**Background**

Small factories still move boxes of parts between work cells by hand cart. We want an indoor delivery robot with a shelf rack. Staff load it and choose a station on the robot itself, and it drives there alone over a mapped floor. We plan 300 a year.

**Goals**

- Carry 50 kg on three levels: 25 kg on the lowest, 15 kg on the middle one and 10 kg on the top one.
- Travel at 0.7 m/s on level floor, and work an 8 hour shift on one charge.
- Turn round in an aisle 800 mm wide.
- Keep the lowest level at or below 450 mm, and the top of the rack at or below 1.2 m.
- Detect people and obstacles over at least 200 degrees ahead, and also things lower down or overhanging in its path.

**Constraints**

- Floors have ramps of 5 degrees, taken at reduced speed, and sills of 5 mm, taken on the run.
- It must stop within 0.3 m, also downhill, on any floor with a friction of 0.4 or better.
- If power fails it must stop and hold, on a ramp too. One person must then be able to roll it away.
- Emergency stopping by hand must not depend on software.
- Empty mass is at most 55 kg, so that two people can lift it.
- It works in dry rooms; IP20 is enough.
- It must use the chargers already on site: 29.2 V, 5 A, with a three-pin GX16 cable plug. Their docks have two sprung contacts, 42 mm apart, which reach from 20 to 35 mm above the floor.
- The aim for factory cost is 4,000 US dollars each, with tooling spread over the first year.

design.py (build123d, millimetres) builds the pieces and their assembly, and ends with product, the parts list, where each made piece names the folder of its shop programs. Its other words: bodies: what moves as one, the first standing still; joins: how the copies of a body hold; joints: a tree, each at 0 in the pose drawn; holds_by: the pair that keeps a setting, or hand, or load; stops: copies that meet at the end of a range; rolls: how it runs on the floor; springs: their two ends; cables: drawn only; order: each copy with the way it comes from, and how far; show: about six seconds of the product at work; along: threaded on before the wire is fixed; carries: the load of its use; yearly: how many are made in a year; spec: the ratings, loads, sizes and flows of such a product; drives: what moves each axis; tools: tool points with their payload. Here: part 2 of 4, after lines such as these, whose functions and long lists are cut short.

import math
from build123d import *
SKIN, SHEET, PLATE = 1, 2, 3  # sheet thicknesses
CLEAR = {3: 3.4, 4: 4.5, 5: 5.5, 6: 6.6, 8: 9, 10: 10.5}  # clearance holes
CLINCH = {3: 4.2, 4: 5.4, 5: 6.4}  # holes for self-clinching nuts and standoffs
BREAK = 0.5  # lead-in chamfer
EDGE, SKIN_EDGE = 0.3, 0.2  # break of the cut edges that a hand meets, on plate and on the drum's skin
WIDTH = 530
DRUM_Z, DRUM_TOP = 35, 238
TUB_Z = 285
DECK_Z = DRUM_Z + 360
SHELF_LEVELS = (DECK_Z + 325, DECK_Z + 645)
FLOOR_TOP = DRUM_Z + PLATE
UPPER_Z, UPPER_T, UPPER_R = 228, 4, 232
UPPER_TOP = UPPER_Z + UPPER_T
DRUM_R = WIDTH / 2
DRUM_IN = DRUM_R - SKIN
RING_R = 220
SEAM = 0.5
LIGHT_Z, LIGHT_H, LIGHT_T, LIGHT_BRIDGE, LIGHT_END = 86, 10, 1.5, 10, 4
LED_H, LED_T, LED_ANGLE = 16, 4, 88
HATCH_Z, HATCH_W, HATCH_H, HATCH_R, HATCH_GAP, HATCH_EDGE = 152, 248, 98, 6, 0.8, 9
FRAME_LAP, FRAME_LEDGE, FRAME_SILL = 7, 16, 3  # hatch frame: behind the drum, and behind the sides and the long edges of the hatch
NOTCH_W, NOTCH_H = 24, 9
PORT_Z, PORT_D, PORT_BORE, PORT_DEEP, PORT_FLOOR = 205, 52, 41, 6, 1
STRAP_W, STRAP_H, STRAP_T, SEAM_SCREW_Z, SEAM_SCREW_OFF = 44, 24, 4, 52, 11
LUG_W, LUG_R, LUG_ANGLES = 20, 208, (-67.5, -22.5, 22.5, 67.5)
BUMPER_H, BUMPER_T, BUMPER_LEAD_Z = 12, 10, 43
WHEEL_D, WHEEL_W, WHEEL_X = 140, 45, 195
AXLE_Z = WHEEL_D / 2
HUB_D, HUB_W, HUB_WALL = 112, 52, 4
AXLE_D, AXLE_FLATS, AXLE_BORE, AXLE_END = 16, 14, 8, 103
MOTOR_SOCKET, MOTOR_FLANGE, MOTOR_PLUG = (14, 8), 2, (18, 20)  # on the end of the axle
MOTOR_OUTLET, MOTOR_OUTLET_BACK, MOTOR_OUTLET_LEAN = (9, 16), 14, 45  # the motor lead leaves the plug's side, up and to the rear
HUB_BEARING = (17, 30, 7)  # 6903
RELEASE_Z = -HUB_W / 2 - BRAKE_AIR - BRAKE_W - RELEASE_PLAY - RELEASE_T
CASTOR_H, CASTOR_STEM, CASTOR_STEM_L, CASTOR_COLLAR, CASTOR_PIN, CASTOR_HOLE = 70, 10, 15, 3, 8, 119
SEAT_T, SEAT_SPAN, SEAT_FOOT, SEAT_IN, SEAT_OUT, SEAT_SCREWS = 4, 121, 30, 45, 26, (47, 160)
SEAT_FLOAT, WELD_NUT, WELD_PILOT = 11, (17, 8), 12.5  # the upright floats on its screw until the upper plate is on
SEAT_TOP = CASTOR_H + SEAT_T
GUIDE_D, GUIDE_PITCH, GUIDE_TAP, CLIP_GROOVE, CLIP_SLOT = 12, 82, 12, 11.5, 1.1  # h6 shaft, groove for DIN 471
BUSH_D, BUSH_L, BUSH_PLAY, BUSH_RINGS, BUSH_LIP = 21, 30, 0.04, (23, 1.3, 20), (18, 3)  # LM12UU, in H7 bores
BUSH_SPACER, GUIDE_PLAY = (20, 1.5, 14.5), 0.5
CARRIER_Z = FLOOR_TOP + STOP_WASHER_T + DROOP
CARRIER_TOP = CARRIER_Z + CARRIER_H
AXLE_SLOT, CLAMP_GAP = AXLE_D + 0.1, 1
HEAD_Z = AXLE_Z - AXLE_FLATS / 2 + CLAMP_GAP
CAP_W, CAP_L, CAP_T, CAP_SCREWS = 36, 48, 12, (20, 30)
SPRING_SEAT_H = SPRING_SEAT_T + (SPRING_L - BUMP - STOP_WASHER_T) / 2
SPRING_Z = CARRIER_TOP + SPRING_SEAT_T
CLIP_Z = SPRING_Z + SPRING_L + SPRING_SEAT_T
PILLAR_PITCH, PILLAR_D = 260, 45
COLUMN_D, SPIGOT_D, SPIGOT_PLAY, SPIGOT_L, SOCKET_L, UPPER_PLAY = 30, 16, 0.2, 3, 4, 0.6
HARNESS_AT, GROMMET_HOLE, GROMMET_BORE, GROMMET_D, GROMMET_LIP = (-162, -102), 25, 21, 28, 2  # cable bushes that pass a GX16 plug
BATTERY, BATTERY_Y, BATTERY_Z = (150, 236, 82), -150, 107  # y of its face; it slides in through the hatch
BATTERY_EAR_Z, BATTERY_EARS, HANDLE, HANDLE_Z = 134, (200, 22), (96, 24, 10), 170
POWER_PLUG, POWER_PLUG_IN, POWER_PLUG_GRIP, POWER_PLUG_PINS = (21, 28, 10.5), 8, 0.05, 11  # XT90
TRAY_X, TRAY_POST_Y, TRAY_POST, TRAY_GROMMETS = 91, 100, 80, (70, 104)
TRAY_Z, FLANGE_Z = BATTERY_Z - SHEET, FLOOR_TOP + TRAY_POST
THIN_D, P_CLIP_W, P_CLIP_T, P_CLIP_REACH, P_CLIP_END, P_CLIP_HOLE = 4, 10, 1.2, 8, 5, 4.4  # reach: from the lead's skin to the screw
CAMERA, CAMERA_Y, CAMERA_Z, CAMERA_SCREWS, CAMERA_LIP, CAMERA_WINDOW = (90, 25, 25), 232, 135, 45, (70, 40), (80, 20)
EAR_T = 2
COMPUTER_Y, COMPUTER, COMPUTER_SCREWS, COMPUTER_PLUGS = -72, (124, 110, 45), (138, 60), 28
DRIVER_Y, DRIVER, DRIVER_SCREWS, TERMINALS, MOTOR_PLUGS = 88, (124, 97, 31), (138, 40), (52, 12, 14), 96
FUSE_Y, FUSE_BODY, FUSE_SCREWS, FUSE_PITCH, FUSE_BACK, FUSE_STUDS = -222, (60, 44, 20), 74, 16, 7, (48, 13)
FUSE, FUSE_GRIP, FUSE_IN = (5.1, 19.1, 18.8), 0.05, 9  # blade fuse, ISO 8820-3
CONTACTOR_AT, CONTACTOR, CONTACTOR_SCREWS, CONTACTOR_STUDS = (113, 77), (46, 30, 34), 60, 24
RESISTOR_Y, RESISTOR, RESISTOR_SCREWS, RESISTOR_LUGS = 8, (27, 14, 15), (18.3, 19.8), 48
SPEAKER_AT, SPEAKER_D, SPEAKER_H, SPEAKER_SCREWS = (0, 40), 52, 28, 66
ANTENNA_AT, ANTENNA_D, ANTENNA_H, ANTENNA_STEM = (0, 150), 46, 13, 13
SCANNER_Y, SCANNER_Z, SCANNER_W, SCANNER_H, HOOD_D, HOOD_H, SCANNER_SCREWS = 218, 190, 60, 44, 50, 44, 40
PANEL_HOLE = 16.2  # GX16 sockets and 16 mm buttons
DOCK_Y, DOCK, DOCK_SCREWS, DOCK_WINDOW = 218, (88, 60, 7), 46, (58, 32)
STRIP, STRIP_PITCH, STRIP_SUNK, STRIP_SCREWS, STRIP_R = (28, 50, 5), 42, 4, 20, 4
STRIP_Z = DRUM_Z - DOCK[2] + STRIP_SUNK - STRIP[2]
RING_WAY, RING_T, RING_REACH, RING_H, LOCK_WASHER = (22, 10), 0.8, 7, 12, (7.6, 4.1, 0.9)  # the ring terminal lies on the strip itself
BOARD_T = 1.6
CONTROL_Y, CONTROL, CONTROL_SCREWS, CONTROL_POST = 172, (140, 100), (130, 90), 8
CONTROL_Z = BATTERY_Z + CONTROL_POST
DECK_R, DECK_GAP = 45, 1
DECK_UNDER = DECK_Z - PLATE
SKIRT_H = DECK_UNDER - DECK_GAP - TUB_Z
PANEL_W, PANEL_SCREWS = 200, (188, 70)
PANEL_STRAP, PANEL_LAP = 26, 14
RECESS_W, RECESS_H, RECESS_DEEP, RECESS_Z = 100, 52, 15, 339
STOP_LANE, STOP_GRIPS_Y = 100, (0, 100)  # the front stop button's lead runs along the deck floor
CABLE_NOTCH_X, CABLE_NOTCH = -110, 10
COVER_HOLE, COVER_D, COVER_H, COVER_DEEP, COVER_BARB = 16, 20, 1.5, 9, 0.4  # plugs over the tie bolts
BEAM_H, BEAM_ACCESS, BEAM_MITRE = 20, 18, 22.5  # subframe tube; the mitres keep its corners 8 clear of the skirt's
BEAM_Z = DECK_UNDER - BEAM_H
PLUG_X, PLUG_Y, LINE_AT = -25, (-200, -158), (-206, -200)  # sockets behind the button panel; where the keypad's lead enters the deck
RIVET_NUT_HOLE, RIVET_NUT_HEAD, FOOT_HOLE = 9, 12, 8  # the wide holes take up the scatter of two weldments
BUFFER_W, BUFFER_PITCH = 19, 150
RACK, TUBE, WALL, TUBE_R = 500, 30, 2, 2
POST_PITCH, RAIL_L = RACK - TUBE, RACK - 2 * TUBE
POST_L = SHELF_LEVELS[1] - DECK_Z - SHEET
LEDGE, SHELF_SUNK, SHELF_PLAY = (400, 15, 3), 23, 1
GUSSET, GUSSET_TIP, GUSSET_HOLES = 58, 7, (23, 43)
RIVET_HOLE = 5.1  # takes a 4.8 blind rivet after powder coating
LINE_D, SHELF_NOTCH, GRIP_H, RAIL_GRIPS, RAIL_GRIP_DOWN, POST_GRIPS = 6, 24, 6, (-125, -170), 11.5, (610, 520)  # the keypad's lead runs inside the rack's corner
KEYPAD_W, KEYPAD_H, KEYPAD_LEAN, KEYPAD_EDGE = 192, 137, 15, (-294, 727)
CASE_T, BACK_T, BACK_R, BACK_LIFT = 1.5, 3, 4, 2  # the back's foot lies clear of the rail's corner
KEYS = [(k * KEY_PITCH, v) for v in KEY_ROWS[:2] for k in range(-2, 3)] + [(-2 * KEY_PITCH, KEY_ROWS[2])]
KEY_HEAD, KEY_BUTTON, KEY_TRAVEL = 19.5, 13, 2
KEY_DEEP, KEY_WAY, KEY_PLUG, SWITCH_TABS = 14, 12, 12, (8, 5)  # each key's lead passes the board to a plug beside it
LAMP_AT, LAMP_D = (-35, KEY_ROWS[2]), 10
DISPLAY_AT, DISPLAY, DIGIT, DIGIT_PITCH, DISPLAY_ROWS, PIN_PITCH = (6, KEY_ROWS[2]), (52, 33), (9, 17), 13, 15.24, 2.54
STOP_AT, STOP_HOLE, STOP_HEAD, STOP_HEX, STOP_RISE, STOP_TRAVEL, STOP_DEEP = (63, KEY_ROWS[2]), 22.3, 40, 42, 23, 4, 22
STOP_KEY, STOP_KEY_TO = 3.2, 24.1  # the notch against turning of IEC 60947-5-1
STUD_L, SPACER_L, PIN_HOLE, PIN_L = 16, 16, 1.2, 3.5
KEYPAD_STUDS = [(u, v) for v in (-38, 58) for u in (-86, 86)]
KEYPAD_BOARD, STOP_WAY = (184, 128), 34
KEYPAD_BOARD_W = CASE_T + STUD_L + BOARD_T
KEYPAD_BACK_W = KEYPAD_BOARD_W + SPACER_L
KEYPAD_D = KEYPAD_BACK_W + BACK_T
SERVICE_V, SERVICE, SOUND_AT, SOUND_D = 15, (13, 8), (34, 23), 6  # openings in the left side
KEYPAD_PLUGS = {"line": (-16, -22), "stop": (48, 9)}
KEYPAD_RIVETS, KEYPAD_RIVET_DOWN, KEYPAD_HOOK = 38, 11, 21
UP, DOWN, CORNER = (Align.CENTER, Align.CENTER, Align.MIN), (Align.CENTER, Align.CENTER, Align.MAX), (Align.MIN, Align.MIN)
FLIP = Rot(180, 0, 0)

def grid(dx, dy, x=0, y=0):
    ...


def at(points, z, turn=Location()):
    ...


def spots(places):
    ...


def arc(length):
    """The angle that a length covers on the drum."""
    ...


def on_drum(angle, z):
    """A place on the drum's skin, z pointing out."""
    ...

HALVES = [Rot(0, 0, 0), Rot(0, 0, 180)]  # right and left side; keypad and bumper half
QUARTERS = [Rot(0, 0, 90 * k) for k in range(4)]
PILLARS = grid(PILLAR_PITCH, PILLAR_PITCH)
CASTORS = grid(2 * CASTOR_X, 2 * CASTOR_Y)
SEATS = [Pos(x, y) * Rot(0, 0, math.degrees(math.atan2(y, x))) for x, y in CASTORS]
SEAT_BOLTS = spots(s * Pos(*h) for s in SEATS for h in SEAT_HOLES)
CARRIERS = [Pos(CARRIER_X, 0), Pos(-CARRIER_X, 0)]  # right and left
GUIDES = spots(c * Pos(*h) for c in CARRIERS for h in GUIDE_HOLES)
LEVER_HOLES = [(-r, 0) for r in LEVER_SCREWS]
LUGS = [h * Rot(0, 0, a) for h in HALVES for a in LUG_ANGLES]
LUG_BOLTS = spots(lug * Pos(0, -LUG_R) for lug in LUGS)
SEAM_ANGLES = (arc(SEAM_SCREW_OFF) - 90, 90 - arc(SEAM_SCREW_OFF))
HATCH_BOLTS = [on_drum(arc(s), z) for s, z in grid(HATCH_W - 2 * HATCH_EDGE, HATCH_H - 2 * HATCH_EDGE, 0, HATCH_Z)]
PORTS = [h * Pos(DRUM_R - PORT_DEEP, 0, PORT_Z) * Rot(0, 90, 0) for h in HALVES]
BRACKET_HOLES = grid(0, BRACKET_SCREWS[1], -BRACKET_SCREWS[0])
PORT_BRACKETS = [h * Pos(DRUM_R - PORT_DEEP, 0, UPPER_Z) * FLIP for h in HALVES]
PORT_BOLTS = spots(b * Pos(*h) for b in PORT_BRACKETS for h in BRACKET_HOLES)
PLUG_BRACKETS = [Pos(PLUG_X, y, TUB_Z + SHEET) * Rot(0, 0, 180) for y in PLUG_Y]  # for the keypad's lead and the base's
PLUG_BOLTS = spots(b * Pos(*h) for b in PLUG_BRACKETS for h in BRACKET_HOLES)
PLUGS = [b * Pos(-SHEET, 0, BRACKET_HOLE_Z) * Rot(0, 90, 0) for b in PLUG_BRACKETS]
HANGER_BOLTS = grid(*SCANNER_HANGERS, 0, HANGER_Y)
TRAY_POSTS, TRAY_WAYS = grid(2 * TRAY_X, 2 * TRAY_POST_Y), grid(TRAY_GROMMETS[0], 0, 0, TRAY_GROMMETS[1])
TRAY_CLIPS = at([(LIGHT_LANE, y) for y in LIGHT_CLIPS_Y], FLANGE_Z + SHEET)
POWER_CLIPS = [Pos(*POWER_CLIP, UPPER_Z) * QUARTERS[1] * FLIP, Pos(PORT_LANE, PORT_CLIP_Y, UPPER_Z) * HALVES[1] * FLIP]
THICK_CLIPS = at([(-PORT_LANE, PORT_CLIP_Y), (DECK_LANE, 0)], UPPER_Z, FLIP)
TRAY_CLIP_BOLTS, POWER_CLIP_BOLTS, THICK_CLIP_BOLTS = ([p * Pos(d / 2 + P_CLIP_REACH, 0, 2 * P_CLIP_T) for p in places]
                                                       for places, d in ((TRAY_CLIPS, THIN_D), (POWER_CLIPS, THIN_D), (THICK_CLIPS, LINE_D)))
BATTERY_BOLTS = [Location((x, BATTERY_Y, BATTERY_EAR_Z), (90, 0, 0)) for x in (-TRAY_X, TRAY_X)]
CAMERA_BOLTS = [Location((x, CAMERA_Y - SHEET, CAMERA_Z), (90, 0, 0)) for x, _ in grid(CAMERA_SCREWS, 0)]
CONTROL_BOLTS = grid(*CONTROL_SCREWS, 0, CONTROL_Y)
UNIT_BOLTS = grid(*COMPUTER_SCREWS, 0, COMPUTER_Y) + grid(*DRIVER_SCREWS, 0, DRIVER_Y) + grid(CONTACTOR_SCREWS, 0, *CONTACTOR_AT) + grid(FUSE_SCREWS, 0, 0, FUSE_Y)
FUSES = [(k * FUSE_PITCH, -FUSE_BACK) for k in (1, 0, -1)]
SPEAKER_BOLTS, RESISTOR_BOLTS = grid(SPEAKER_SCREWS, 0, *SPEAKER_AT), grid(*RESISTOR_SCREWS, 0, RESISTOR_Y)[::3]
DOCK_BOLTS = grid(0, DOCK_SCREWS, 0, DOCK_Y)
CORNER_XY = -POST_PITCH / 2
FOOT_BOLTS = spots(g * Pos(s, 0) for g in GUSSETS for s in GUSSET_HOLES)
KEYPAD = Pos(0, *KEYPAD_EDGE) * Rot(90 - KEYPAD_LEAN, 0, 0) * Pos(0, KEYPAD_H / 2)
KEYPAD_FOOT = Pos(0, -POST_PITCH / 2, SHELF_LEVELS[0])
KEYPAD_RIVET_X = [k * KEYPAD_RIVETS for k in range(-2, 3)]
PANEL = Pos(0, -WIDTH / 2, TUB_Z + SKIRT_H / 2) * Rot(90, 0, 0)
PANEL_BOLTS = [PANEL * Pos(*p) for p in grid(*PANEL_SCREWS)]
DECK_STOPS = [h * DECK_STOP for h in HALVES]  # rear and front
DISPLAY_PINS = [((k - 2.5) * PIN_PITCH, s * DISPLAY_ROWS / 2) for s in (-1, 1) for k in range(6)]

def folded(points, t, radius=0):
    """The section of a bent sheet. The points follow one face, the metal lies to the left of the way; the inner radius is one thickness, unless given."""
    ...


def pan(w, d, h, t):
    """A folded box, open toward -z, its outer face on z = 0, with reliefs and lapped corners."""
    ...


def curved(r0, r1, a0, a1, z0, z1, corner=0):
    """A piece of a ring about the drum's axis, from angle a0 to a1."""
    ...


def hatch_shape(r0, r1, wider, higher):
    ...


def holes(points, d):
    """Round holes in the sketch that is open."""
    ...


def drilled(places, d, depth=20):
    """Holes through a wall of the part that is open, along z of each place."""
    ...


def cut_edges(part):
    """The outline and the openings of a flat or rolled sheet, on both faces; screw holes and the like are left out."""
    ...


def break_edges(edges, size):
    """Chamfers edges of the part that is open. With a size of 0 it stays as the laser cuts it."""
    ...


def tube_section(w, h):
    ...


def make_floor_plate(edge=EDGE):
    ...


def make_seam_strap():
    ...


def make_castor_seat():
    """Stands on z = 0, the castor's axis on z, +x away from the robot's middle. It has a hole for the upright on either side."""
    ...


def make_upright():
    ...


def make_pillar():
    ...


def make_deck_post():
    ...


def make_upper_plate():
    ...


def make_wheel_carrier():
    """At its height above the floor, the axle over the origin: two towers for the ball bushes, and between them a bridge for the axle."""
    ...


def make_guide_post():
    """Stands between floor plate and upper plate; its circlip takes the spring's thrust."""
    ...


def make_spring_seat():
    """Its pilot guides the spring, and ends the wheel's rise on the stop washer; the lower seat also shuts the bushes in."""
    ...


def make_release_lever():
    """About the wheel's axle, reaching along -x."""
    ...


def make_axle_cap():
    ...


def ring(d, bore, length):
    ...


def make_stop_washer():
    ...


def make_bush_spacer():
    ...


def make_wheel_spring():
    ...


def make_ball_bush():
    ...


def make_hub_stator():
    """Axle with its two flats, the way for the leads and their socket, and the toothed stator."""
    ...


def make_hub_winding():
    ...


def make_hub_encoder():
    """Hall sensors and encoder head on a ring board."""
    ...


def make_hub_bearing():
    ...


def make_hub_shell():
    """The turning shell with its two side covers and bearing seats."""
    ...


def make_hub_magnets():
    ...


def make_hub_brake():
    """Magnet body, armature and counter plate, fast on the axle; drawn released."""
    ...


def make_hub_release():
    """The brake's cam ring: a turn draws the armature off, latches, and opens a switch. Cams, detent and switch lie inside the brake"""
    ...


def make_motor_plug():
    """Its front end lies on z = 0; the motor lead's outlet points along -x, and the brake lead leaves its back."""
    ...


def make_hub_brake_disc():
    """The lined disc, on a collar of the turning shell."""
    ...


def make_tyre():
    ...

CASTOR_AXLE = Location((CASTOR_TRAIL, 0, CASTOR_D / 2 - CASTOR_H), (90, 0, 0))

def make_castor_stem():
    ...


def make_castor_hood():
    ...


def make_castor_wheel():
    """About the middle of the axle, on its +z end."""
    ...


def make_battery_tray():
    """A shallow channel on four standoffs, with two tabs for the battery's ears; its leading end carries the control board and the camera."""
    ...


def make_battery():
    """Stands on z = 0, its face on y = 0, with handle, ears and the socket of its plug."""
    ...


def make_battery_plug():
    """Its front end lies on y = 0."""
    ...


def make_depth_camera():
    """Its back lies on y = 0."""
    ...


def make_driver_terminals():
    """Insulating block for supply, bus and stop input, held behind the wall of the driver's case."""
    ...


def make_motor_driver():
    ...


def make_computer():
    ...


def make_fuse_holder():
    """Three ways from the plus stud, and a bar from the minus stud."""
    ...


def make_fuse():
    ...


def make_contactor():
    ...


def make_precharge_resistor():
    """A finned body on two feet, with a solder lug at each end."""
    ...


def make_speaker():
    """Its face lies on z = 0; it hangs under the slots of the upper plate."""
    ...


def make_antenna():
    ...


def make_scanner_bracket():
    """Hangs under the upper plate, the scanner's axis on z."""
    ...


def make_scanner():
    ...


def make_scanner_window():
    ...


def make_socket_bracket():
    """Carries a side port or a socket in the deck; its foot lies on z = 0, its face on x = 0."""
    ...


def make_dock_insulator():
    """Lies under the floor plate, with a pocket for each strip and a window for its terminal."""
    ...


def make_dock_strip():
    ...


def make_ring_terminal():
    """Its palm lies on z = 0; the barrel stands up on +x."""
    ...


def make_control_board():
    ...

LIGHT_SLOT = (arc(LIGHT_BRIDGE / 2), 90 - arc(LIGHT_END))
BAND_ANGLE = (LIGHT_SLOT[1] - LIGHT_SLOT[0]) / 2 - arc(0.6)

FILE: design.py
def drum_wall():
    """Half of the wall, with the slots of the light band and half of each side port."""
    end = 90 - arc(SEAM / 2)
    with BuildPart() as wall:
        add(curved(DRUM_IN, DRUM_R, -end, end, DRUM_Z, DRUM_TOP - SKIN))
        for a0, a1 in (LIGHT_SLOT, (-LIGHT_SLOT[1], -LIGHT_SLOT[0])):
            add(curved(DRUM_IN - 1, DRUM_R + 1, a0, a1, LIGHT_Z - LIGHT_H / 2, LIGHT_Z + LIGHT_H / 2, 1), mode=Mode.SUBTRACT)
        drilled([on_drum(a, PORT_Z) for a in (-90, 90)], PORT_D + 1)
        drilled([on_drum(a, SEAM_SCREW_Z) for a in SEAM_ANGLES], CLEAR[4])
    return wall.part


def wall_edges(wall):
    """Outline and opening of a wall, without the slots, which the light band fills, and the top, which is welded to the ring."""
    return cut_edges(wall).filter_by(lambda e: abs(e.center().Z - LIGHT_Z) > LIGHT_H and e.center().Z < DRUM_TOP - 2 * SKIN)


def make_hatch_wall(edge=SKIN_EDGE):
    notch_r = NOTCH_H / 2 + NOTCH_W**2 / (8 * NOTCH_H)
    with BuildPart() as wall:
        add(drum_wall())
        add(hatch_shape(DRUM_IN - 1, DRUM_R + 1, HATCH_GAP, HATCH_GAP), mode=Mode.SUBTRACT)
        drilled([on_drum(0, HATCH_Z + HATCH_H / 2 + HATCH_GAP + NOTCH_H - notch_r)], 2 * notch_r)  # finger notch
        break_edges(wall_edges(wall), edge)
    return wall.part


def make_bumper_wall(edge=SKIN_EDGE):
    with BuildPart() as wall:
        add(drum_wall())
        drilled([on_drum(0, BUMPER_LEAD_Z)], CLEAR[5])  # for the bumper's lead
        a, h = arc(CAMERA_WINDOW[0] / 2), CAMERA_WINDOW[1] / 2
        add(curved(DRUM_IN - 1, DRUM_R + 1, -a, a, CAMERA_Z - h, CAMERA_Z + h, HATCH_R), mode=Mode.SUBTRACT)  # for the depth camera
        break_edges(wall_edges(wall), edge)
    return wall.part


def make_top_ring(edge=SKIN_EDGE):
    with BuildPart() as top:
        with BuildSketch():
            Circle(DRUM_R)
            Circle(RING_R, mode=Mode.SUBTRACT)
            with Locations((0, -SEAM / 2)):
                Rectangle(WIDTH, WIDTH, align=(Align.CENTER, Align.MIN), mode=Mode.SUBTRACT)
        extrude(amount=SKIN)
        break_edges(cut_edges(top), edge)
    return top.part


def make_scanner_ring(edge=SKIN_EDGE):
    with BuildPart() as top:
        add(make_top_ring(edge=0))
        drilled([(0, -SCANNER_Y)], HOOD_D + 6)
        break_edges(cut_edges(top), edge)
    return top.part


def make_drum_lug():
    with BuildPart() as lug:
        with BuildSketch():
            with Locations((0, -LUG_R - LUG_W * 2)):
                SlotCenterToCenter(4 * LUG_W, LUG_W, rotation=90)
            Circle(DRUM_IN, mode=Mode.INTERSECT)
            holes([(0, -LUG_R)], CLINCH[5])
        extrude(amount=PLATE)
    return lug.part


def make_hatch(edge=SKIN_EDGE):
    with BuildPart() as hatch:
        add(hatch_shape(DRUM_IN, DRUM_R, 0, 0))
        drilled(HATCH_BOLTS, CLEAR[4])
        break_edges(cut_edges(hatch), edge)
    return hatch.part


def make_hatch_frame():
    a, notch, top = arc(HATCH_W / 2 + FRAME_LAP), arc(NOTCH_W / 2 + 1), HATCH_Z + HATCH_H / 2 + NOTCH_H
    with BuildPart() as frame:
        add(curved(DRUM_IN - SHEET, DRUM_IN, -a, a, HATCH_Z - HATCH_H / 2 - FRAME_LAP, top + FRAME_LAP, HATCH_R))
        add(hatch_shape(DRUM_IN - 3, DRUM_R, -FRAME_LEDGE, -FRAME_SILL), mode=Mode.SUBTRACT)
        add(curved(DRUM_IN - 3, DRUM_R, -notch, notch, HATCH_Z, top + 1, 3), mode=Mode.SUBTRACT)  # a finger reaches through the notch and behind the hatch
        drilled(HATCH_BOLTS, CLINCH[4])
    return frame.part


def make_light_band():
    h = LIGHT_H / 2 - 0.2
    return curved(DRUM_IN, DRUM_IN + LIGHT_T, -BAND_ANGLE, BAND_ANGLE, LIGHT_Z - h, LIGHT_Z + h, 1)


def make_led_strip():
    return curved(DRUM_IN - LED_T, DRUM_IN, -LED_ANGLE, LED_ANGLE, LIGHT_Z - LED_H / 2, LIGHT_Z + LED_H / 2)


def make_bumper():
    with BuildPart() as bumper:
        with BuildSketch(Plane.XZ.rotated((0, 0, arc(SEAM) - 180))) as section:
            with Locations((DRUM_R, DRUM_Z)):
                Rectangle(BUMPER_T, BUMPER_H, align=CORNER)
            fillet(section.vertices().group_by(Axis.X)[-1], 5)
        revolve(axis=Axis.Z, revolution_arc=180 - 2 * arc(SEAM))
    return bumper.part


def make_port_cup():
    with BuildPart() as cup:
        Cylinder(PORT_D / 2, PORT_DEEP, align=UP)
        with Locations((0, 0, PORT_DEEP)):
            CounterBoreHole(PANEL_HOLE / 2, PORT_BORE / 2, PORT_DEEP - PORT_FLOOR)
        chamfer(cup.edges().group_by(Axis.Z)[-1], 2 * BREAK)
    return cup.part


# ---------------------------------------------------------------- deck
def make_deck_floor():
    with BuildPart() as floor:
        with BuildSketch():
            RectangleRounded(WIDTH - 2 * SHEET, WIDTH - 2 * SHEET, DECK_R - SHEET)
            holes(PILLARS, SPIGOT_D + 1)
            holes([HARNESS_AT], GROMMET_HOLE)
            holes(PLUG_BOLTS, CLEAR[4])
        extrude(amount=SHEET)
    return floor.part


def make_skirt(edge=EDGE):
    with BuildPart() as skirt:
        with BuildSketch():
            RectangleRounded(WIDTH, WIDTH, DECK_R)
            RectangleRounded(WIDTH - 2 * SHEET, WIDTH - 2 * SHEET, DECK_R - SHEET, mode=Mode.SUBTRACT)
            with Locations((0, -WIDTH / 2)):
                Rectangle(PANEL_W + 2 * SEAM, 4 * SHEET, mode=Mode.SUBTRACT)
        extrude(amount=SKIRT_H)
        along = skirt.edges().filter_by(Plane.XY).filter_by(lambda e: e.length > 2 * SHEET)
        ends = skirt.edges().filter_by(Axis.Z).filter_by_position(Axis.X, -PANEL_W, PANEL_W)
        break_edges(along + ends, edge)
        with Locations((0, WIDTH / 2, RECESS_Z - TUB_Z)):  # for the front stop button
            Box(RECESS_W, 4 * SHEET, RECESS_H, mode=Mode.SUBTRACT)
    return skirt.part


def make_button_panel():
    """About its middle, its back on z = 0."""
    with BuildPart() as panel:
        with BuildSketch():
            Rectangle(PANEL_W, SKIRT_H)
            with Locations((0, RECESS_Z - TUB_Z - SKIRT_H / 2)):
                Rectangle(RECESS_W, RECESS_H, mode=Mode.SUBTRACT)
            holes(grid(*PANEL_SCREWS), CLEAR[3])
        extrude(amount=SHEET)
    return panel.part


def make_panel_strap():
    """Lies behind an end of the skirt and holds the nuts of the button panel, which stand on the y axis."""
    with BuildPart() as strap:
        with BuildSketch():
            with Locations(((PANEL_W - PANEL_SCREWS[0]) / 2 - PANEL_LAP + PANEL_STRAP / 2, 0)):
                RectangleRounded(PANEL_STRAP, SKIRT_H - 4 * SHEET, 2)
            holes(grid(0, PANEL_SCREWS[1]), CLINCH[3])
        extrude(amount=SHEET)
    return strap.part


def stop_hole():
    """The keyed hole of a 22 mm stop button, about the origin."""
    with BuildSketch() as hole:
        Circle(STOP_HOLE / 2)
        Rectangle(STOP_KEY, STOP_KEY_TO - STOP_HOLE / 2, align=(Align.CENTER, Align.MIN))
    return hole.sketch


def make_button_well():
    with BuildPart() as well:
        add(pan(RECESS_W + 2 * SHEET, RECESS_H + 2 * SHEET, RECESS_DEEP, SHEET))
        extrude(stop_hole(), amount=SHEET, both=True, mode=Mode.SUBTRACT)
    return well.part


def beam(length):
    """Subframe tube along x, its underside on z = 0."""
    with BuildPart() as tube:
        extrude(Plane.YZ * Pos(0, BEAM_H / 2) * tube_section(TUBE, BEAM_H), amount=length / 2, both=True)
    return tube.part


FOOT_HOLES = [(s * (RAIL_L / 2 - h), 0, BEAM_H) for s in (-1, 1) for h in GUSSET_HOLES]


def rivet_nut_seats():
    """Countersunk holes in the top wall of the tube that is open."""
    with Locations(*FOOT_HOLES):
        CounterSinkHole(RIVET_NUT_HOLE / 2, RIVET_NUT_HEAD / 2, 2 * WALL, 90)


def make_side_beam():
    with BuildPart() as tube:
        add(beam(RAIL_L))
        rivet_nut_seats()
    return tube.part


def make_cross_beam():
    with BuildPart() as tube:
        add(beam(RACK))
        with BuildSketch():
            outer = RACK / 2 - TUBE * math.tan(math.radians(BEAM_MITRE))
            Polygon((-outer, -TUBE / 2), (outer, -TUBE / 2), (RACK / 2, TUBE / 2), (-RACK / 2, TUBE / 2), align=None)
        extrude(amount=BEAM_H, mode=Mode.INTERSECT)
        rivet_nut_seats()
    return tube.part


def make_pillar_beam():
    with BuildPart() as tube:
        add(beam(RAIL_L))
        drilled(grid(PILLAR_PITCH, 0), CLEAR[8])
        drilled([(x, 0, BEAM_H) for x, _ in grid(PILLAR_PITCH, 0)], BEAM_ACCESS)
    return tube.part


def make_deck_top(edge=EDGE):
    with BuildPart() as top:
        with BuildSketch():
            RectangleRounded(WIDTH, WIDTH, DECK_R)
            with Locations((CABLE_NOTCH_X, -WIDTH / 2)):  # for racks with a lead outside
                SlotOverall(2 * CABLE_NOTCH, CABLE_NOTCH, rotation=90, mode=Mode.SUBTRACT)
            holes(FOOT_BOLTS, FOOT_HOLE)
            holes(PILLARS, COVER_HOLE)
            holes([LINE_AT], GROMMET_HOLE)
        extrude(amount=PLATE)
        break_edges(cut_edges(top), edge)
    return top.part


# ---------------------------------------------------------------- rack
def make_post():
    """The rails and foot brackets meet it on +x and +y; each rail is vented into it for welding."""
    with BuildPart() as post:
        extrude(tube_section(TUBE, TUBE), amount=POST_L)
        for side in QUARTERS[:2]:
            wall = lambda z: side * Location((TUBE / 2, 0, z), (0, 90, 0))
            drilled([wall(z) for z in GUSSET_HOLES], RIVET_HOLE, 3 * WALL)
            drilled([wall(z - TUBE / 2 - DECK_Z) for z in SHELF_LEVELS], RIVET_HOLE, 3 * WALL)
    return post.part


def make_post_cap():
    with BuildPart() as cap:
        with BuildSketch():
            RectangleRounded(TUBE, TUBE, TUBE_R)
        extrude(amount=SHEET)
    return cap.part


def make_rail():
    with BuildPart() as rail:
        extrude(Plane.YZ * tube_section(TUBE, TUBE), amount=RAIL_L / 2, both=True)
    return rail.part


def make_keypad_rail():
    with BuildPart() as rail:
        add(make_rail())
        drilled([Location((x, TUBE / 2, TUBE / 2 - KEYPAD_RIVET_DOWN), (90, 0, 0)) for x in KEYPAD_RIVET_X], RIVET_HOLE)
    return rail.part


def make_ledge():
    with BuildPart() as ledge:
        Box(*LEDGE, align=DOWN)
    return ledge.part


def make_shelf():
    with BuildPart() as shelf:
        with BuildSketch():
            RectangleRounded(RAIL_L - 2 * SHELF_PLAY, RAIL_L - 2 * SHELF_PLAY, 2)
        extrude(amount=SHEET)
    return shelf.part


def make_middle_shelf():
    with BuildPart() as shelf:
        add(make_shelf())
        with BuildSketch():  # a corner is open for the keypad's lead and its plug
            with Locations((SHELF_PLAY - RAIL_L / 2, SHELF_PLAY - RAIL_L / 2)):
                RectangleRounded(2 * SHELF_NOTCH, 2 * SHELF_NOTCH, 8)
        extrude(amount=SHEET, mode=Mode.SUBTRACT)
    return shelf.part


def make_foot_bracket():
    """A triangular web with a foot on z = 0 and a back on x = 0."""
    start = 2.5 * SHEET
    section = folded([(-TUBE / 2, start), (-TUBE / 2, 0), (TUBE / 2, 0)], SHEET)
    with BuildPart() as bracket:
        with BuildSketch(Plane.XZ.offset(TUBE / 2)):
            Polygon((start, start), (GUSSET, start), (GUSSET, GUSSET_TIP), (GUSSET_TIP, GUSSET), (start, GUSSET), align=None)
        extrude(amount=-SHEET)
        extrude(Plane.YZ.offset(start) * section, amount=GUSSET - start, dir=(1, 0, 0))
        extrude(Plane.YX.offset(-start) * section, amount=GUSSET - start, dir=(0, 0, 1))
        drilled([(x, 0) for x in GUSSET_HOLES], FOOT_HOLE)
        drilled([Location((0, 0, z), (0, 90, 0)) for z in GUSSET_HOLES], RIVET_HOLE)
    return bracket.part


# ---------------------------------------------------------------- keypad
def make_keypad_case():
    with BuildPart() as case:
        add(pan(KEYPAD_W, KEYPAD_H, KEYPAD_D, CASE_T))
        with BuildSketch():
            for points, d in ((KEYS, PANEL_HOLE), ([LAMP_AT], LAMP_D + 0.5)):
                with Locations(*points):
                    Circle(d / 2)
            with Locations(STOP_AT):
                add(stop_hole())
            with Locations(DISPLAY_AT):
                Rectangle(DISPLAY[0] + 0.6, DISPLAY[1] + 0.6)
        extrude(amount=-CASE_T, mode=Mode.SUBTRACT)
        with BuildSketch(Plane.YZ.offset(-KEYPAD_W / 2)):
            with Locations((SERVICE_V, 0.5 - KEYPAD_BOARD_W - SERVICE[1] / 2)):
                RectangleRounded(*SERVICE, 1)
            with Locations((SOUND_AT[0], -SOUND_AT[1])):
                Circle(SOUND_D / 2)
        extrude(amount=CASE_T, mode=Mode.SUBTRACT)
    return case.part


def make_keypad_back():
    """Closes the case, reaches over the rail and hooks down behind it; the origin is the middle of the rail's top."""
    inside = KEYPAD_FOOT.inverse() * KEYPAD * Pos(0, 0, -KEYPAD_BACK_W)
    top = (inside * Pos(0, KEYPAD_H / 2 - CASE_T - 0.5)).position
    heel = top.Y - (top.Z - BACK_LIFT) * math.tan(math.radians(KEYPAD_LEAN))
    with BuildPart() as back:
        section = folded([(top.Y, top.Z), (heel, BACK_LIFT), (TUBE / 2, BACK_LIFT), (TUBE / 2, -KEYPAD_HOOK)], BACK_T, BACK_R)
        extrude(Plane.YZ * section, amount=KEYPAD_W / 2 - CASE_T - 0.5, both=True)
        with BuildSketch(Plane(inside)):
            with Locations(*KEYPAD_STUDS):
                Circle(CLEAR[3] / 2)
            with Locations(KEYPAD_PLUGS["line"]):
                Circle(GROMMET_HOLE / 2)
        extrude(amount=-BACK_T, mode=Mode.SUBTRACT)
        drilled([Location((x, TUBE / 2, -KEYPAD_RIVET_DOWN), (90, 0, 0)) for x in KEYPAD_RIVET_X], RIVET_HOLE)
    return back.part


def make_keypad_board():
    """Seen from its parts' side, which faces the back: x runs against u."""
    with BuildPart() as board:
        with BuildSketch():
            RectangleRounded(*KEYPAD_BOARD, 3)
            pins = grid(PIN_PITCH, 0, *LAMP_AT) + [(DISPLAY_AT[0] + u, DISPLAY_AT[1] + v) for u, v in DISPLAY_PINS]
            for points, d in ((KEYPAD_STUDS, 3.2), (KEYS, KEY_WAY), ([STOP_AT], STOP_WAY), (pins, PIN_HOLE)):
                holes([(-u, v) for u, v in points], d)
        extrude(amount=BOARD_T)
    return board.part


# ---------------------------------------------------------------- switches and sockets, bought: the panel's face is z = 0
def solder_pins(points):
    """Pins of the part that is open, through the keypad board."""
    with Locations(*[(u, v, -CASE_T - STUD_L) for u, v in points]):
        Cylinder(0.45, PIN_L, align=DOWN)


def button_body(deep):
    with BuildPart() as body:
        Cylinder(KEY_HEAD / 2, 2, align=UP)
        chamfer(body.edges().sort_by(Axis.Z)[-1], 0.8)
        Cylinder(8, 12, align=DOWN)
        Cylinder(7, deep, align=DOWN)
        with Locations((0, 0, 2)):
            Hole(KEY_BUTTON / 2 + 0.1, 2.6 + KEY_TRAVEL)
    return body.part


def make_key_body():
    return button_body(KEY_DEEP)


def make_power_button_body():
    with BuildPart() as switch:
        add(button_body(26))
        with Locations(*[(u, v, -26) for u, v in grid(*SWITCH_TABS)]):
            Box(0.5, 2.8, 7, align=DOWN)
    return switch.part


def make_key_button():
    with BuildPart() as button:
        with Locations((0, 0, -0.5)):
            Cylinder(KEY_BUTTON / 2, 2.9, align=UP)
        fillet(button.edges().sort_by(Axis.Z)[-1], 0.3)
    return button.part


def make_lamp():
    with BuildPart() as lamp:
        Cylinder(LAMP_D / 2, 5, align=UP)
        fillet(lamp.edges().sort_by(Axis.Z)[-1], 4.5)
        Cylinder(LAMP_D / 2, 8, align=DOWN)
        Cylinder(3, CASE_T + STUD_L, align=DOWN)
        solder_pins(grid(PIN_PITCH, 0))
    return lamp.part


def digits():
    """Three figures of seven bars and a point."""
    w, h = DIGIT
    with BuildSketch() as bars:
        with GridLocations(DIGIT_PITCH, 0, 3, 1):
            with GridLocations(0, h / 2, 1, 3):
                Rectangle(w - 3.2, 1.4)
            with GridLocations(w - 1.4, h / 2, 2, 2):
                Rectangle(1.4, h / 2 - 1.2)
            with Locations((w / 2 + 1.2, -h / 2)):
                Circle(0.8)
    return bars.sketch


def make_display():
    with BuildPart() as display:
        Box(*DISPLAY, 8, align=DOWN)
        Box(16, DISPLAY_ROWS + 3, CASE_T + STUD_L, align=DOWN)
        solder_pins(DISPLAY_PINS)
        extrude(digits(), amount=-1, dir=(0, 0, 1), mode=Mode.SUBTRACT)
    return display.part


def make_display_bars():
    with BuildPart() as bars:
        extrude(digits(), amount=-1, dir=(0, 0, 1))
    return bars.part


def make_stop_body():
    with BuildPart() as body:
        Cylinder(14.5, 6, align=UP)
        fillet(body.edges().sort_by(Axis.Z)[-1], 1)
        Cylinder(11, 12, align=DOWN)
        Cylinder(10, STOP_DEEP, align=DOWN)
        Box(STOP_KEY - 0.2, STOP_KEY_TO - STOP_HOLE / 2 - 0.2, 1.4, align=(Align.CENTER, Align.MIN, Align.MAX))
        with Locations(*at(grid(*SWITCH_TABS), -STOP_DEEP)):
            Box(0.5, 2.8, 4, align=DOWN)
        with Locations((0, 0, 6)):
            Hole(9.15, STOP_TRAVEL + 3)
    return body.part


def make_stop_head():
    with BuildPart() as head:
        with Locations((0, 0, STOP_RISE)):
            Cylinder(STOP_HEAD / 2, 12, align=DOWN)
            fillet(head.edges().sort_by(Axis.Z)[-1], 3.5)
            Cylinder(9, STOP_RISE - 3.2, align=DOWN)
            Cylinder(13, 0.8, align=DOWN, mode=Mode.SUBTRACT)
    return head.part


def make_deck_stop_head():
    with BuildPart() as head:
        with BuildSketch(Plane.XY.offset(STOP_RISE)) as outline:
            RegularPolygon(STOP_HEX / 2, 6)
            fillet(outline.vertices(), 1.5)
        extrude(amount=-12)
        chamfer(head.edges().group_by(Axis.Z)[-1], 0.8)
        with Locations((0, 0, STOP_RISE)):
            Cylinder(9, STOP_RISE - 3.2, align=DOWN)
    return head.part


def make_socket():
    """GX16 socket: the panel's back lies on its flange, z = 0."""
    with BuildPart() as socket:
        Cylinder(8, 11.5, align=UP)
        Cylinder(9.5, 2.5, align=DOWN)
        Cylinder(8, 7.5, align=DOWN)
        with Locations((0, 0, 11.5)):
            Hole(6.6, 10.5)
        with Locations((0, 6.6, 1)):  # key slot
            Box(2.2, 1.2, 11, align=UP, mode=Mode.SUBTRACT)
        with Locations((0, 0, -7.5)):
            with GridLocations(5, 0, 2, 1):
                Cylinder(1, 4.5, align=DOWN)
    return socket.part


def make_plug():
    """GX16 plug, its front end on z = 0."""
    with BuildPart() as plug:
        Cylinder(6.45, 14, align=UP)
        with Locations((0, 0, 3.5)):
            Cylinder(9.5, 10.5, align=UP)
            Cylinder(8, 7.2, align=UP, mode=Mode.SUBTRACT)
            Cylinder(6.45, 7.2, align=UP)
        with Locations((0, 0, 14)):
            Cylinder(8.5, 14, align=UP)
            Cylinder(5.5, 25, align=UP)
    return plug.part


# ---------------------------------------------------------------- standard parts
def hexagon(flats, height, bore=0):
    with BuildPart() as part:
        with BuildSketch():
            RegularPolygon(flats / 2, 6, major_radius=False)
            if bore:
                Circle(bore / 2, mode=Mode.SUBTRACT)
        extrude(amount=height)
    return part.part


def make_button_screw(d, length):
    head, high, key = {3: (5.7, 1.65, 2), 4: (7.6, 2.2, 2.5), 5: (9.5, 2.75, 3), 6: (10.5, 3.3, 4), 8: (14, 4.4, 5)}[d]
    with BuildPart() as screw:
        with BuildSketch(Plane.XZ):
            with BuildLine():
                Polyline((0.22 * head, high), (0, high), (0, -length), (0.4 * d, -length), (d / 2, 0.1 * d - length), (d / 2, 0), (head / 2, 0), (head / 2, 0.15 * high))
                ThreePointArc((head / 2, 0.15 * high), (0.38 * head, 0.68 * high), (0.22 * head, high))
            make_face()
        revolve(axis=Axis.Z)
        with BuildSketch(Plane.XY.offset(high)):
            RegularPolygon(key / 2, 6, major_radius=False)
        extrude(amount=-0.6 * high, mode=Mode.SUBTRACT)
    return screw.part


def make_cap_screw(d, length):
    head, key = {6: (10, 5), 8: (13, 6)}[d]
    with BuildPart() as screw:
        Cylinder(head / 2, d, align=UP)
        Cylinder(d / 2, length, align=DOWN)
        ends = screw.edges().filter_by(GeomType.CIRCLE).sort_by(Axis.Z)
        chamfer([ends[0], ends[-1]], 0.55)
        with BuildSketch(Plane.XY.offset(d)):
            RegularPolygon(key / 2, 6, major_radius=False)
        extrude(amount=-0.55 * d, mode=Mode.SUBTRACT)
    return screw.part


def make_flanged_screw(d, length):
    with BuildPart() as screw:
        add(make_button_screw(d, length))
        Cylinder({8: 17.8}[d] / 2, 1.5, align=UP)
    return screw.part


def make_lock_nut(d):
    flats, metal, collar, high = {6: (10, 5.2, 9.2, 7)}[d]
    with BuildPart() as nut:
        add(hexagon(flats, metal))
        Cylinder(collar / 2, high, align=UP)
        Hole(d / 2)
    return nut.part


def make_weld_nut():
    with BuildPart() as nut:
        add(hexagon(*WELD_NUT))
        Cylinder(WELD_PILOT / 2, 1.15, align=DOWN)
        Hole(CASTOR_STEM / 2)
    return nut.part


def make_circlip():
    """Sprung into its groove; the ring thins toward its lugs."""
    r, lug, gap = CLIP_GROOVE / 2, 3.3, 3.3
    with BuildPart() as clip:
        with BuildSketch():
            with Locations((0, 0.4)):
                Circle(r + 1.4)
            with Locations((0, -0.6 * r)):
                Rectangle(gap + 2 * lug, r + lug, align=(Align.CENTER, Align.MAX))
            Circle(r + lug, mode=Mode.INTERSECT)
            Circle(r, mode=Mode.SUBTRACT)
            Rectangle(gap, r + 2 * lug, align=(Align.CENTER, Align.MAX), mode=Mode.SUBTRACT)
            holes(grid(gap + lug, 0, 0, -6.5), 1.7)
        extrude(amount=1)
    return clip.part


def make_standoff(d, length, stud=0):
    """Without a stud it is tapped at both ends."""
    with BuildPart() as standoff:
        add(hexagon({3: 5.5, 6: 10}[d], length))
        Cylinder(d / 2, stud or 2 * d, align=DOWN if stud else UP, mode=Mode.ADD if stud else Mode.SUBTRACT)
        with Locations((0, 0, length)):
            Hole(d / 2, 2 * d)
    return standoff.part


def make_weld_stud():
    with BuildPart() as stud:
        Cylinder(3, STUD_L, align=DOWN)
        with Locations((0, 0, -STUD_L)):
            Cylinder(1.5, 8, align=UP, mode=Mode.SUBTRACT)
    return stud.part


def make_clinch_nut(d):
    with BuildPart() as nut:
        Cylinder({3: 6.3, 4: 7.9, 5: 8.7}[d] / 2, 1.5 if d == 3 else 2, align=UP)
        Cylinder(CLINCH[d] / 2, 0.9, align=DOWN)
        Hole(d / 2)
    return nut.part


def make_rivet_nut():
    with BuildPart() as nut:
        Cone(RIVET_NUT_HOLE / 2, RIVET_NUT_HEAD / 2, (RIVET_NUT_HEAD - RIVET_NUT_HOLE) / 2, align=DOWN)
        Cylinder(RIVET_NUT_HOLE / 2, 14, align=DOWN)
        chamfer(nut.edges().sort_by(Axis.Z)[0], 0.4)
        Hole(3)
        Cylinder(3.6, 15, mode=Mode.SUBTRACT)
    return nut.part


def make_blind_rivet(sheet):
    """As set, through sheet and tube wall."""
    grip = sheet + WALL
    with BuildPart() as rivet:
        with BuildSketch(Plane.XZ):
            with BuildLine():
                Polyline((1.5, 2), (1.5, 0.6), (0, 0.6), (0, -grip - 6), (2.4, -grip - 5), (3.5, -grip - 2), (3.3, -grip), (2.4, -grip), (2.4, 0), (5, 0), (5, 0.7))
                ThreePointArc((5, 0.7), (3.2, 1.6), (1.5, 2))
            make_face()
        revolve(axis=Axis.Z)
    return rivet.part


def make_cord_grip():
    """On an adhesive foot; the lead runs along x."""
    with BuildPart() as grip:
        with BuildSketch():
            RectangleRounded(19, 19, 2)
        extrude(amount=2)
        with BuildSketch(Plane.YZ):
            with Locations((0, GRIP_H)):
                SlotOverall(2 * GRIP_H, LINE_D + 4, rotation=90)
                Circle(LINE_D / 2, mode=Mode.SUBTRACT)
        extrude(amount=5, both=True)
    return grip.part


def make_p_clip(d):
    """Drawn shut on its lead, which runs along y; its legs lie on z = 0."""
    with BuildPart() as clip:
        with BuildSketch(Plane.XZ):
            Rectangle(d / 2 + P_CLIP_REACH + P_CLIP_END, 2 * P_CLIP_T, align=CORNER)
            with Locations((0, d / 2 + P_CLIP_T)):
                Circle(d / 2 + P_CLIP_T)
                Circle(d / 2, mode=Mode.SUBTRACT)
        extrude(amount=P_CLIP_W / 2, both=True)
        fillet(clip.edges().filter_by(Axis.Z).group_by(Axis.X)[-1], 4)
        drilled([(d / 2 + P_CLIP_REACH, 0)], P_CLIP_HOLE)
    return clip.part


def make_skirt_buffer():
    """Stuck on the subframe; it backs the free edge of skirt and button panel."""
    with BuildPart() as buffer:
        with BuildSketch():
            Rectangle(BUFFER_W, BUFFER_W)
        extrude(amount=(WIDTH - RACK) / 2 - SHEET, taper=15)
    return buffer.part


def make_cable_bush():
    with BuildPart() as bush:
        Cylinder(GROMMET_D / 2, GROMMET_LIP, align=UP)
        Cylinder(GROMMET_HOLE / 2, UPPER_T + GROMMET_LIP, align=DOWN)
        Hole(GROMMET_BORE / 2)
        ends = bush.edges().filter_by(GeomType.CIRCLE).group_by(Axis.Z)
        fillet(ends[0] + ends[-1], 0.8)
    return bush.part


def make_hole_plug():
    """A flat head on four barbed fingers."""
    r = COVER_HOLE / 2 - 0.05
    with BuildPart() as plug:
        Cylinder(r, PLATE + 0.1, align=DOWN)
        with Locations((0, 0, -COVER_DEEP)):
            Cone(r - COVER_BARB, r + COVER_BARB + 0.05, COVER_DEEP - PLATE - 0.1, align=UP)
        with Locations(*QUARTERS[:2]):
            Box(COVER_D, 3, COVER_DEEP, align=DOWN, mode=Mode.SUBTRACT)
        Cylinder(r - 1.2, COVER_DEEP, align=DOWN, mode=Mode.SUBTRACT)
        Cylinder(COVER_D / 2, COVER_H, align=UP)
        fillet(plug.edges().sort_by(Axis.Z)[-1], 1)
    return plug.part


# ---------------------------------------------------------------- assembly
def copies(piece, places):
    return [place * piece for place in places]


BUFFERS = [q * Location((x, -RACK / 2, BEAM_Z + BEAM_H / 2), (90, 0, 0)) for q in QUARTERS for x, _ in grid(BUFFER_PITCH, 0)]

SMALL_NUTS = {  # M4 clinch nuts, by the sheet that holds them
    "Scanner bracket-1": at(HANGER_BOLTS, UPPER_Z - SHEET, FLIP), "Battery tray-1": at(spots(TRAY_CLIP_BOLTS), FLANGE_Z, FLIP),
    **{f"Socket bracket-{n}": [b * Pos(*h, SHEET) for h in BRACKET_HOLES] for n, b in enumerate(PORT_BRACKETS + PLUG_BRACKETS, 1)},
    "Hatch frame-1": [b * Pos(0, 0, -SKIN - SHEET) * FLIP for b in HATCH_BOLTS]}
CABLE_BUSHES = [("Upper plate-1", Pos(*HARNESS_AT, UPPER_TOP)), ("Deck floor-1", Pos(*HARNESS_AT, TUB_Z + SHEET)), ("Deck top-1", Pos(*LINE_AT, DECK_Z)),
                *[("Battery tray-1", place) for place in at(TRAY_WAYS, BATTERY_Z)], ("Keypad back-1", KEYPAD * Pos(*KEYPAD_PLUGS["line"], -KEYPAD_D) * FLIP)]
ENDS = (Location(), FLIP)
TERMINAL_PLACES = [Pos(0, DOCK_Y, STRIP_Z + STRIP[2]) * h * Pos(-STRIP_PITCH / 2, 0) for h in HALVES]
GRIPS = [*[Location((x, -RAIL_L / 2, SHELF_LEVELS[0] - RAIL_GRIP_DOWN), (-90, 0, 0)) for x in RAIL_GRIPS],
         *[Location((CORNER_XY, -RAIL_L / 2, z), (-90, 0, 90)) for z in POST_GRIPS],
         *at([(STOP_LANE, y) for y in STOP_GRIPS_Y], TUB_Z + SHEET, Rot(0, 0, 90))]
HUBS = [h * Pos(WHEEL_X, 0, AXLE_Z) * Rot(0, 90, 0) for h in HALVES]
MOTOR_PLUG_Z = AXLE_END - MOTOR_FLANGE - WHEEL_X
AXLE_PLUGS = [h * Pos(0, 0, MOTOR_PLUG_Z) * Rot(0, 0, s * MOTOR_OUTLET_LEAN) for h, s in zip(HUBS, (1, -1))]
SWIVELS = at(CASTORS, CASTOR_H, Rot(0, 0, -90))
KEY_PLACES = [KEYPAD * Pos(*key) for key in KEYS]
POWER_BUTTON = PORTS[0] * Pos(0, 0, PORT_FLOOR)
CHARGE_SOCKET = PORTS[1] * Pos(0, 0, -SHEET)

if __name__ == "__main__":
    m3x6, m3x8, m4x6, m4x8 = (make_button_screw(*size) for size in ((3, 6), (3, 8), (4, 6), (4, 8)))
    m5x10, m6x12, m6x16, m6x20 = (make_button_screw(*size) for size in ((5, 10), (6, 12), (6, 16), (6, 20)))
    bearing_z = HUB_W / 2 - HUB_WALL - HUB_BEARING[2] / 2
    light_angle = sum(LIGHT_SLOT) / 2
    fuse_places = [Pos(x, FUSE_Y + y, FLOOR_TOP + FUSE_BODY[2] - FUSE_IN) for x, y in FUSES]
    key_button, stop_body, socket, plug, fuse, clinch_m5 = make_key_button(), make_stop_body(), make_socket(), make_plug(), make_fuse(), make_clinch_nut(5)
    button_nut, socket_nut, stop_nut = hexagon(18, 3, 16), hexagon(18, 2, 16), hexagon(26, 5, 22)
    assembly = Compound(children=[
        Pos(0, 0, DRUM_Z) * make_floor_plate(),  # Floor plate-1
        *copies(make_seam_strap(), QUARTERS[1::2]),  # Seam strap
        *copies(make_castor_seat(), [Pos(0, 0, FLOOR_TOP) * s for s in SEATS]),  # Castor seat
        *copies(make_weld_nut(), at(CASTORS, SEAT_TOP)),  # Castor nut
        *copies(m6x16, at(SEAT_BOLTS, DRUM_Z, FLIP)),  # Seat screw
        *copies(make_lock_nut(6), at(SEAT_BOLTS, FLOOR_TOP + SEAT_T)),  # Seat nut
        *copies(make_castor_stem(), SWIVELS),  # Castor stem
        *copies(make_castor_hood(), SWIVELS),  # Castor hood
        *copies(make_castor_wheel(), [s * CASTOR_AXLE * end for s in SWIVELS for end in ENDS]),  # Castor wheel
        *copies(make_upright(), at(PILLARS, SEAT_TOP)),  # Upright
        *copies(make_flanged_screw(8, 16), at(PILLARS, CASTOR_H, FLIP)),  # Upright screw, thread lock
        *copies(make_guide_post(), at(GUIDES, FLOOR_TOP)),  # Guide post
        *copies(m6x12, at(GUIDES, DRUM_Z, FLIP) + at(GUIDES, UPPER_TOP)),  # Guide screw, thread lock
        *copies(make_stop_washer(), at(GUIDES, FLOOR_TOP) + at(GUIDES, CLIP_Z - SPRING_SEAT_H, FLIP)),  # Stop washer
        *copies(make_wheel_carrier(), CARRIERS),  # Wheel carrier
        *copies(make_ball_bush(), [p * Pos(0, 0, z) for p in at(GUIDES, CARRIER_Z + BUSH_LIP[1]) for z in (0, BUSH_L + BUSH_SPACER[2])]),  # Ball bush
        *copies(make_bush_spacer(), at(GUIDES, CARRIER_Z + BUSH_LIP[1] + BUSH_L)),  # Bush spacer
        *copies(make_spring_seat(), at(GUIDES, CARRIER_TOP) + at(GUIDES, CLIP_Z, FLIP)),  # Spring seat
        *copies(make_wheel_spring(), at(GUIDES, SPRING_Z)),  # Wheel spring
        *copies(make_circlip(), at(GUIDES, CLIP_Z)),  # Circlip
        *copies(make_axle_cap(), [Pos(0, 0, HEAD_Z - CLAMP_GAP - CAP_T) * c for c in CARRIERS]),  # Axle cap
        *copies(make_cap_screw(6, 25), [c * p for c in CARRIERS for p in at(grid(*CAP_SCREWS), HEAD_Z - CLAMP_GAP - CAP_T, FLIP)]),  # Cap screw, thread lock
        *copies(make_hub_stator(), HUBS),  # Hub motor stator
        *copies(make_hub_winding(), HUBS),  # Hub motor winding
        *copies(make_hub_encoder(), HUBS),  # Hub motor encoder
        *copies(make_hub_brake(), HUBS),  # Hub motor brake
        *copies(make_hub_bearing(), [h * Pos(0, 0, s * bearing_z) for h in HUBS for s in (-1, 1)]),  # Hub motor bearing
        *copies(make_hub_shell(), HUBS),  # Hub motor rotor
        *copies(make_hub_magnets(), HUBS),  # Hub motor magnets
        *copies(make_hub_brake_disc(), HUBS),  # Hub motor brake disc
        *copies(make_tyre(), HUBS),  # Tyre
        *copies(make_hub_release(), HUBS),  # Hub motor release
        *copies(make_release_lever(), [h * Pos(0, 0, RELEASE_Z - PLATE) for h in HUBS]),  # Release lever
        *copies(m4x6, [h * p for h in HUBS for p in at(LEVER_HOLES, RELEASE_Z - PLATE, FLIP)]),  # Lever screw, thread lock
        *copies(make_motor_plug(), AXLE_PLUGS),  # Motor plug
        Pos(0, DOCK_Y, DRUM_Z - DOCK[2]) * make_dock_insulator(),  # Dock insulator-1
        *copies(make_dock_strip(), at(grid(STRIP_PITCH, 0, 0, DOCK_Y), STRIP_Z)),  # Dock strip
        *copies(m3x6, at(grid(STRIP_PITCH, STRIP_SCREWS, 0, DOCK_Y), DRUM_Z)),  # Strip screw, thread lock
        *copies(make_ring_terminal(), TERMINAL_PLACES),  # Ring terminal
        *copies(ring(*LOCK_WASHER), [p * Pos(0, 0, RING_T) for p in TERMINAL_PLACES]),  # Terminal washer
        *copies(m4x6, [p * Pos(0, 0, RING_T + LOCK_WASHER[2]) for p in TERMINAL_PLACES]),  # Strip terminal screw
        *copies(m3x6, at(DOCK_BOLTS, DRUM_Z - DOCK[2] + STRIP_SUNK, FLIP)),  # Insulator screw
        Pos(0, RESISTOR_Y, FLOOR_TOP) * make_precharge_resistor(),  # Precharge resistor-1
        *copies(m3x6, at(RESISTOR_BOLTS, FLOOR_TOP + EAR_T)),  # Resistor screw
        Pos(0, COMPUTER_Y, FLOOR_TOP) * make_computer(),  # Computer-1
        Pos(0, DRIVER_Y, FLOOR_TOP) * HALVES[1] * make_motor_driver(),  # Motor driver-1
        Pos(0, DRIVER_Y, FLOOR_TOP) * HALVES[1] * make_driver_terminals(),  # Driver terminals-1
        Pos(*CONTACTOR_AT, FLOOR_TOP) * make_contactor(),  # Contactor-1
        Pos(0, FUSE_Y, FLOOR_TOP) * make_fuse_holder(),  # Fuse holder-1
        fuse_places[0] * fuse,  # Main fuse-1
        fuse_places[1] * fuse,  # Charge fuse-1
        fuse_places[2] * fuse,  # Logic fuse-1
        *copies(m4x6, at(UNIT_BOLTS, FLOOR_TOP + EAR_T)),  # Unit screw, thread lock
        *copies(make_standoff(6, TRAY_POST), at(TRAY_POSTS, FLOOR_TOP)),  # Tray standoff
        *copies(m6x12, at(TRAY_POSTS, DRUM_Z, FLIP) + at(TRAY_POSTS, FLANGE_Z + SHEET)),  # Standoff screw, thread lock
        HALVES[0] * make_battery_tray(),  # Battery tray-1
        *copies(clinch_m5, [b * Pos(0, 0, -EAR_T - SHEET) * FLIP for b in BATTERY_BOLTS]),  # Tray nut
        Pos(0, CAMERA_Y, CAMERA_Z) * make_depth_camera(),  # Depth camera-1
        *copies(m3x6, CAMERA_BOLTS),  # Camera screw
        *copies(ring(CLINCH[3], 3, SHEET + CONTROL_POST), at(CONTROL_BOLTS, TRAY_Z)),  # Board standoff
        Pos(0, CONTROL_Y, CONTROL_Z) * make_control_board(),  # Control board-1
        *copies(m3x6, at(CONTROL_BOLTS, CONTROL_Z + BOARD_T)),  # Board screw
        Pos(0, BATTERY_Y, BATTERY_Z) * make_battery(),  # Battery-1
        *copies(m5x10, BATTERY_BOLTS),  # Battery screw
        Pos(0, BATTERY_Y + POWER_PLUG_IN, BATTERY_EAR_Z) * make_battery_plug(),  # Battery plug-1
        Pos(0, 0, UPPER_Z) * make_upper_plate(),  # Upper plate-1
        Pos(*SPEAKER_AT, UPPER_Z) * FLIP * make_speaker(),  # Speaker-1
        *copies(m3x6, at(SPEAKER_BOLTS, UPPER_Z - EAR_T, FLIP)),  # Speaker screw
        *copies(make_p_clip(THIN_D), TRAY_CLIPS + POWER_CLIPS),  # Lead clip
        *copies(make_p_clip(LINE_D), THICK_CLIPS),  # Cable clip
        *copies(m4x8, TRAY_CLIP_BOLTS),  # Tray clip screw
        *copies(m4x6, POWER_CLIP_BOLTS + THICK_CLIP_BOLTS),  # Lid clip screw
        Pos(0, SCANNER_Y, UPPER_Z) * make_scanner_bracket(),  # Scanner bracket-1
        Pos(0, SCANNER_Y, SCANNER_Z) * make_scanner(),  # Laser scanner-1
        Pos(0, SCANNER_Y, SCANNER_Z + SCANNER_H) * make_scanner_window(),  # Scanner window-1
        *copies(m4x8, at(grid(SCANNER_SCREWS, SCANNER_SCREWS, 0, SCANNER_Y), SCANNER_Z - SHEET, FLIP)),  # Scanner screw
        *copies(make_socket_bracket(), PORT_BRACKETS + PLUG_BRACKETS),  # Socket bracket
        *copies(m4x8, at(HANGER_BOLTS + PORT_BOLTS, UPPER_TOP)),  # Bracket screw
        *copies(make_port_cup(), PORTS),  # Port cup
        CHARGE_SOCKET * socket,  # Charge socket-1
        PORTS[1] * Pos(0, 0, PORT_FLOOR) * socket_nut,  # Charge socket nut-1
        POWER_BUTTON * make_power_button_body(),  # Power switch-1
        POWER_BUTTON * key_button,  # Power button-1
        PORTS[0] * Pos(0, 0, -SHEET) * FLIP * button_nut,  # Power switch nut-1
        Pos(*ANTENNA_AT, UPPER_TOP) * make_antenna(),  # Antenna-1
        Pos(*ANTENNA_AT, UPPER_Z) * FLIP * hexagon(16, 5, 10),  # Antenna nut-1
        *copies(make_cable_bush(), [place for _, place in CABLE_BUSHES]),  # Cable bush
        HALVES[0] * make_hatch_wall(),  # Hatch wall-1
        HALVES[1] * make_bumper_wall(),  # Bumper wall-1
        Pos(0, 0, DRUM_TOP - SKIN) * make_top_ring(),  # Top ring-1
        Pos(0, 0, DRUM_TOP - SKIN) * HALVES[1] * make_scanner_ring(),  # Scanner ring-1
        *copies(make_drum_lug(), [Pos(0, 0, UPPER_Z - PLATE) * lug for lug in LUGS]),  # Drum lug
        *copies(clinch_m5, at(LUG_BOLTS, UPPER_Z - PLATE, FLIP)),  # Lug nut
        HALVES[0] * make_hatch_frame(),  # Hatch frame-1
        *copies(make_led_strip(), HALVES),  # LED strip
        *copies(make_light_band(), [h * Rot(0, 0, s * light_angle) for h in HALVES for s in (-1, 1)]),  # Light band
        HALVES[1] * make_bumper(),  # Bumper-1
        *copies(m5x10, at(LUG_BOLTS, UPPER_TOP)),  # Lug screw
        *copies(m4x6, [h * on_drum(a, SEAM_SCREW_Z) for h in HALVES for a in SEAM_ANGLES]),  # Seam screw
        HALVES[0] * make_hatch(),  # Hatch-1
        *copies(m4x6, HATCH_BOLTS),  # Hatch screw
        *copies(make_pillar(), at(PILLARS, UPPER_TOP)),  # Pillar
        Pos(0, 0, TUB_Z) * make_deck_floor(),  # Deck floor-1
        Pos(0, 0, TUB_Z) * make_skirt(),  # Skirt-1
        *copies(make_panel_strap(), [PANEL * h * Pos(PANEL_SCREWS[0] / 2, 0, -2 * SHEET) for h in HALVES]),  # Panel strap
        *copies(make_clinch_nut(3), [PANEL * h * p for h in HALVES for p in at(grid(0, PANEL_SCREWS[1], PANEL_SCREWS[0] / 2), -2 * SHEET, FLIP)]),  # Panel nut
        *copies(m4x6, at(PLUG_BOLTS, TUB_Z, FLIP)),  # Plug bracket screw
        *copies(socket, PLUGS),  # Deck socket
        *copies(socket_nut, [p * Pos(0, 0, SHEET) for p in PLUGS]),  # Deck socket nut
        PLUGS[0] * Pos(0, 0, 1) * plug,  # Keypad plug-1
        PLUGS[1] * Pos(0, 0, 1) * plug,  # Base plug-1
        *copies(make_deck_post(), at(PILLARS, TUB_Z + SHEET)),  # Deck post
        *copies(make_cross_beam(), [q * Pos(0, -POST_PITCH / 2, BEAM_Z) for q in QUARTERS[::2]]),  # Cross beam
        *copies(make_side_beam(), [q * Pos(0, -POST_PITCH / 2, BEAM_Z) for q in QUARTERS[1::2]]),  # Side beam
        *copies(make_pillar_beam(), [q * Pos(0, -PILLAR_PITCH / 2, BEAM_Z) for q in QUARTERS[1::2]]),  # Pillar beam
        *copies(make_rivet_nut(), at(FOOT_BOLTS, DECK_UNDER)),  # Rivet nut
        *copies(ring(16, 8.4, 1.6), at(PILLARS, BEAM_Z + WALL)),  # Tie washer
        *copies(make_cap_screw(8, 160), at(PILLARS, BEAM_Z + WALL + 1.6)),  # Tie bolt
        *copies(make_skirt_buffer(), BUFFERS),  # Skirt buffer
        PANEL * Pos(0, 0, -SHEET) * make_button_panel(),  # Button panel-1
        *copies(make_button_well(), [s * Pos(0, 0, -SHEET) * Rot(0, 180, 0) for s in DECK_STOPS]),  # Button well
        *copies(make_clinch_nut(4), [p for places in SMALL_NUTS.values() for p in places]),  # Clinch nut
        *copies(m3x6, PANEL_BOLTS),  # Panel screw
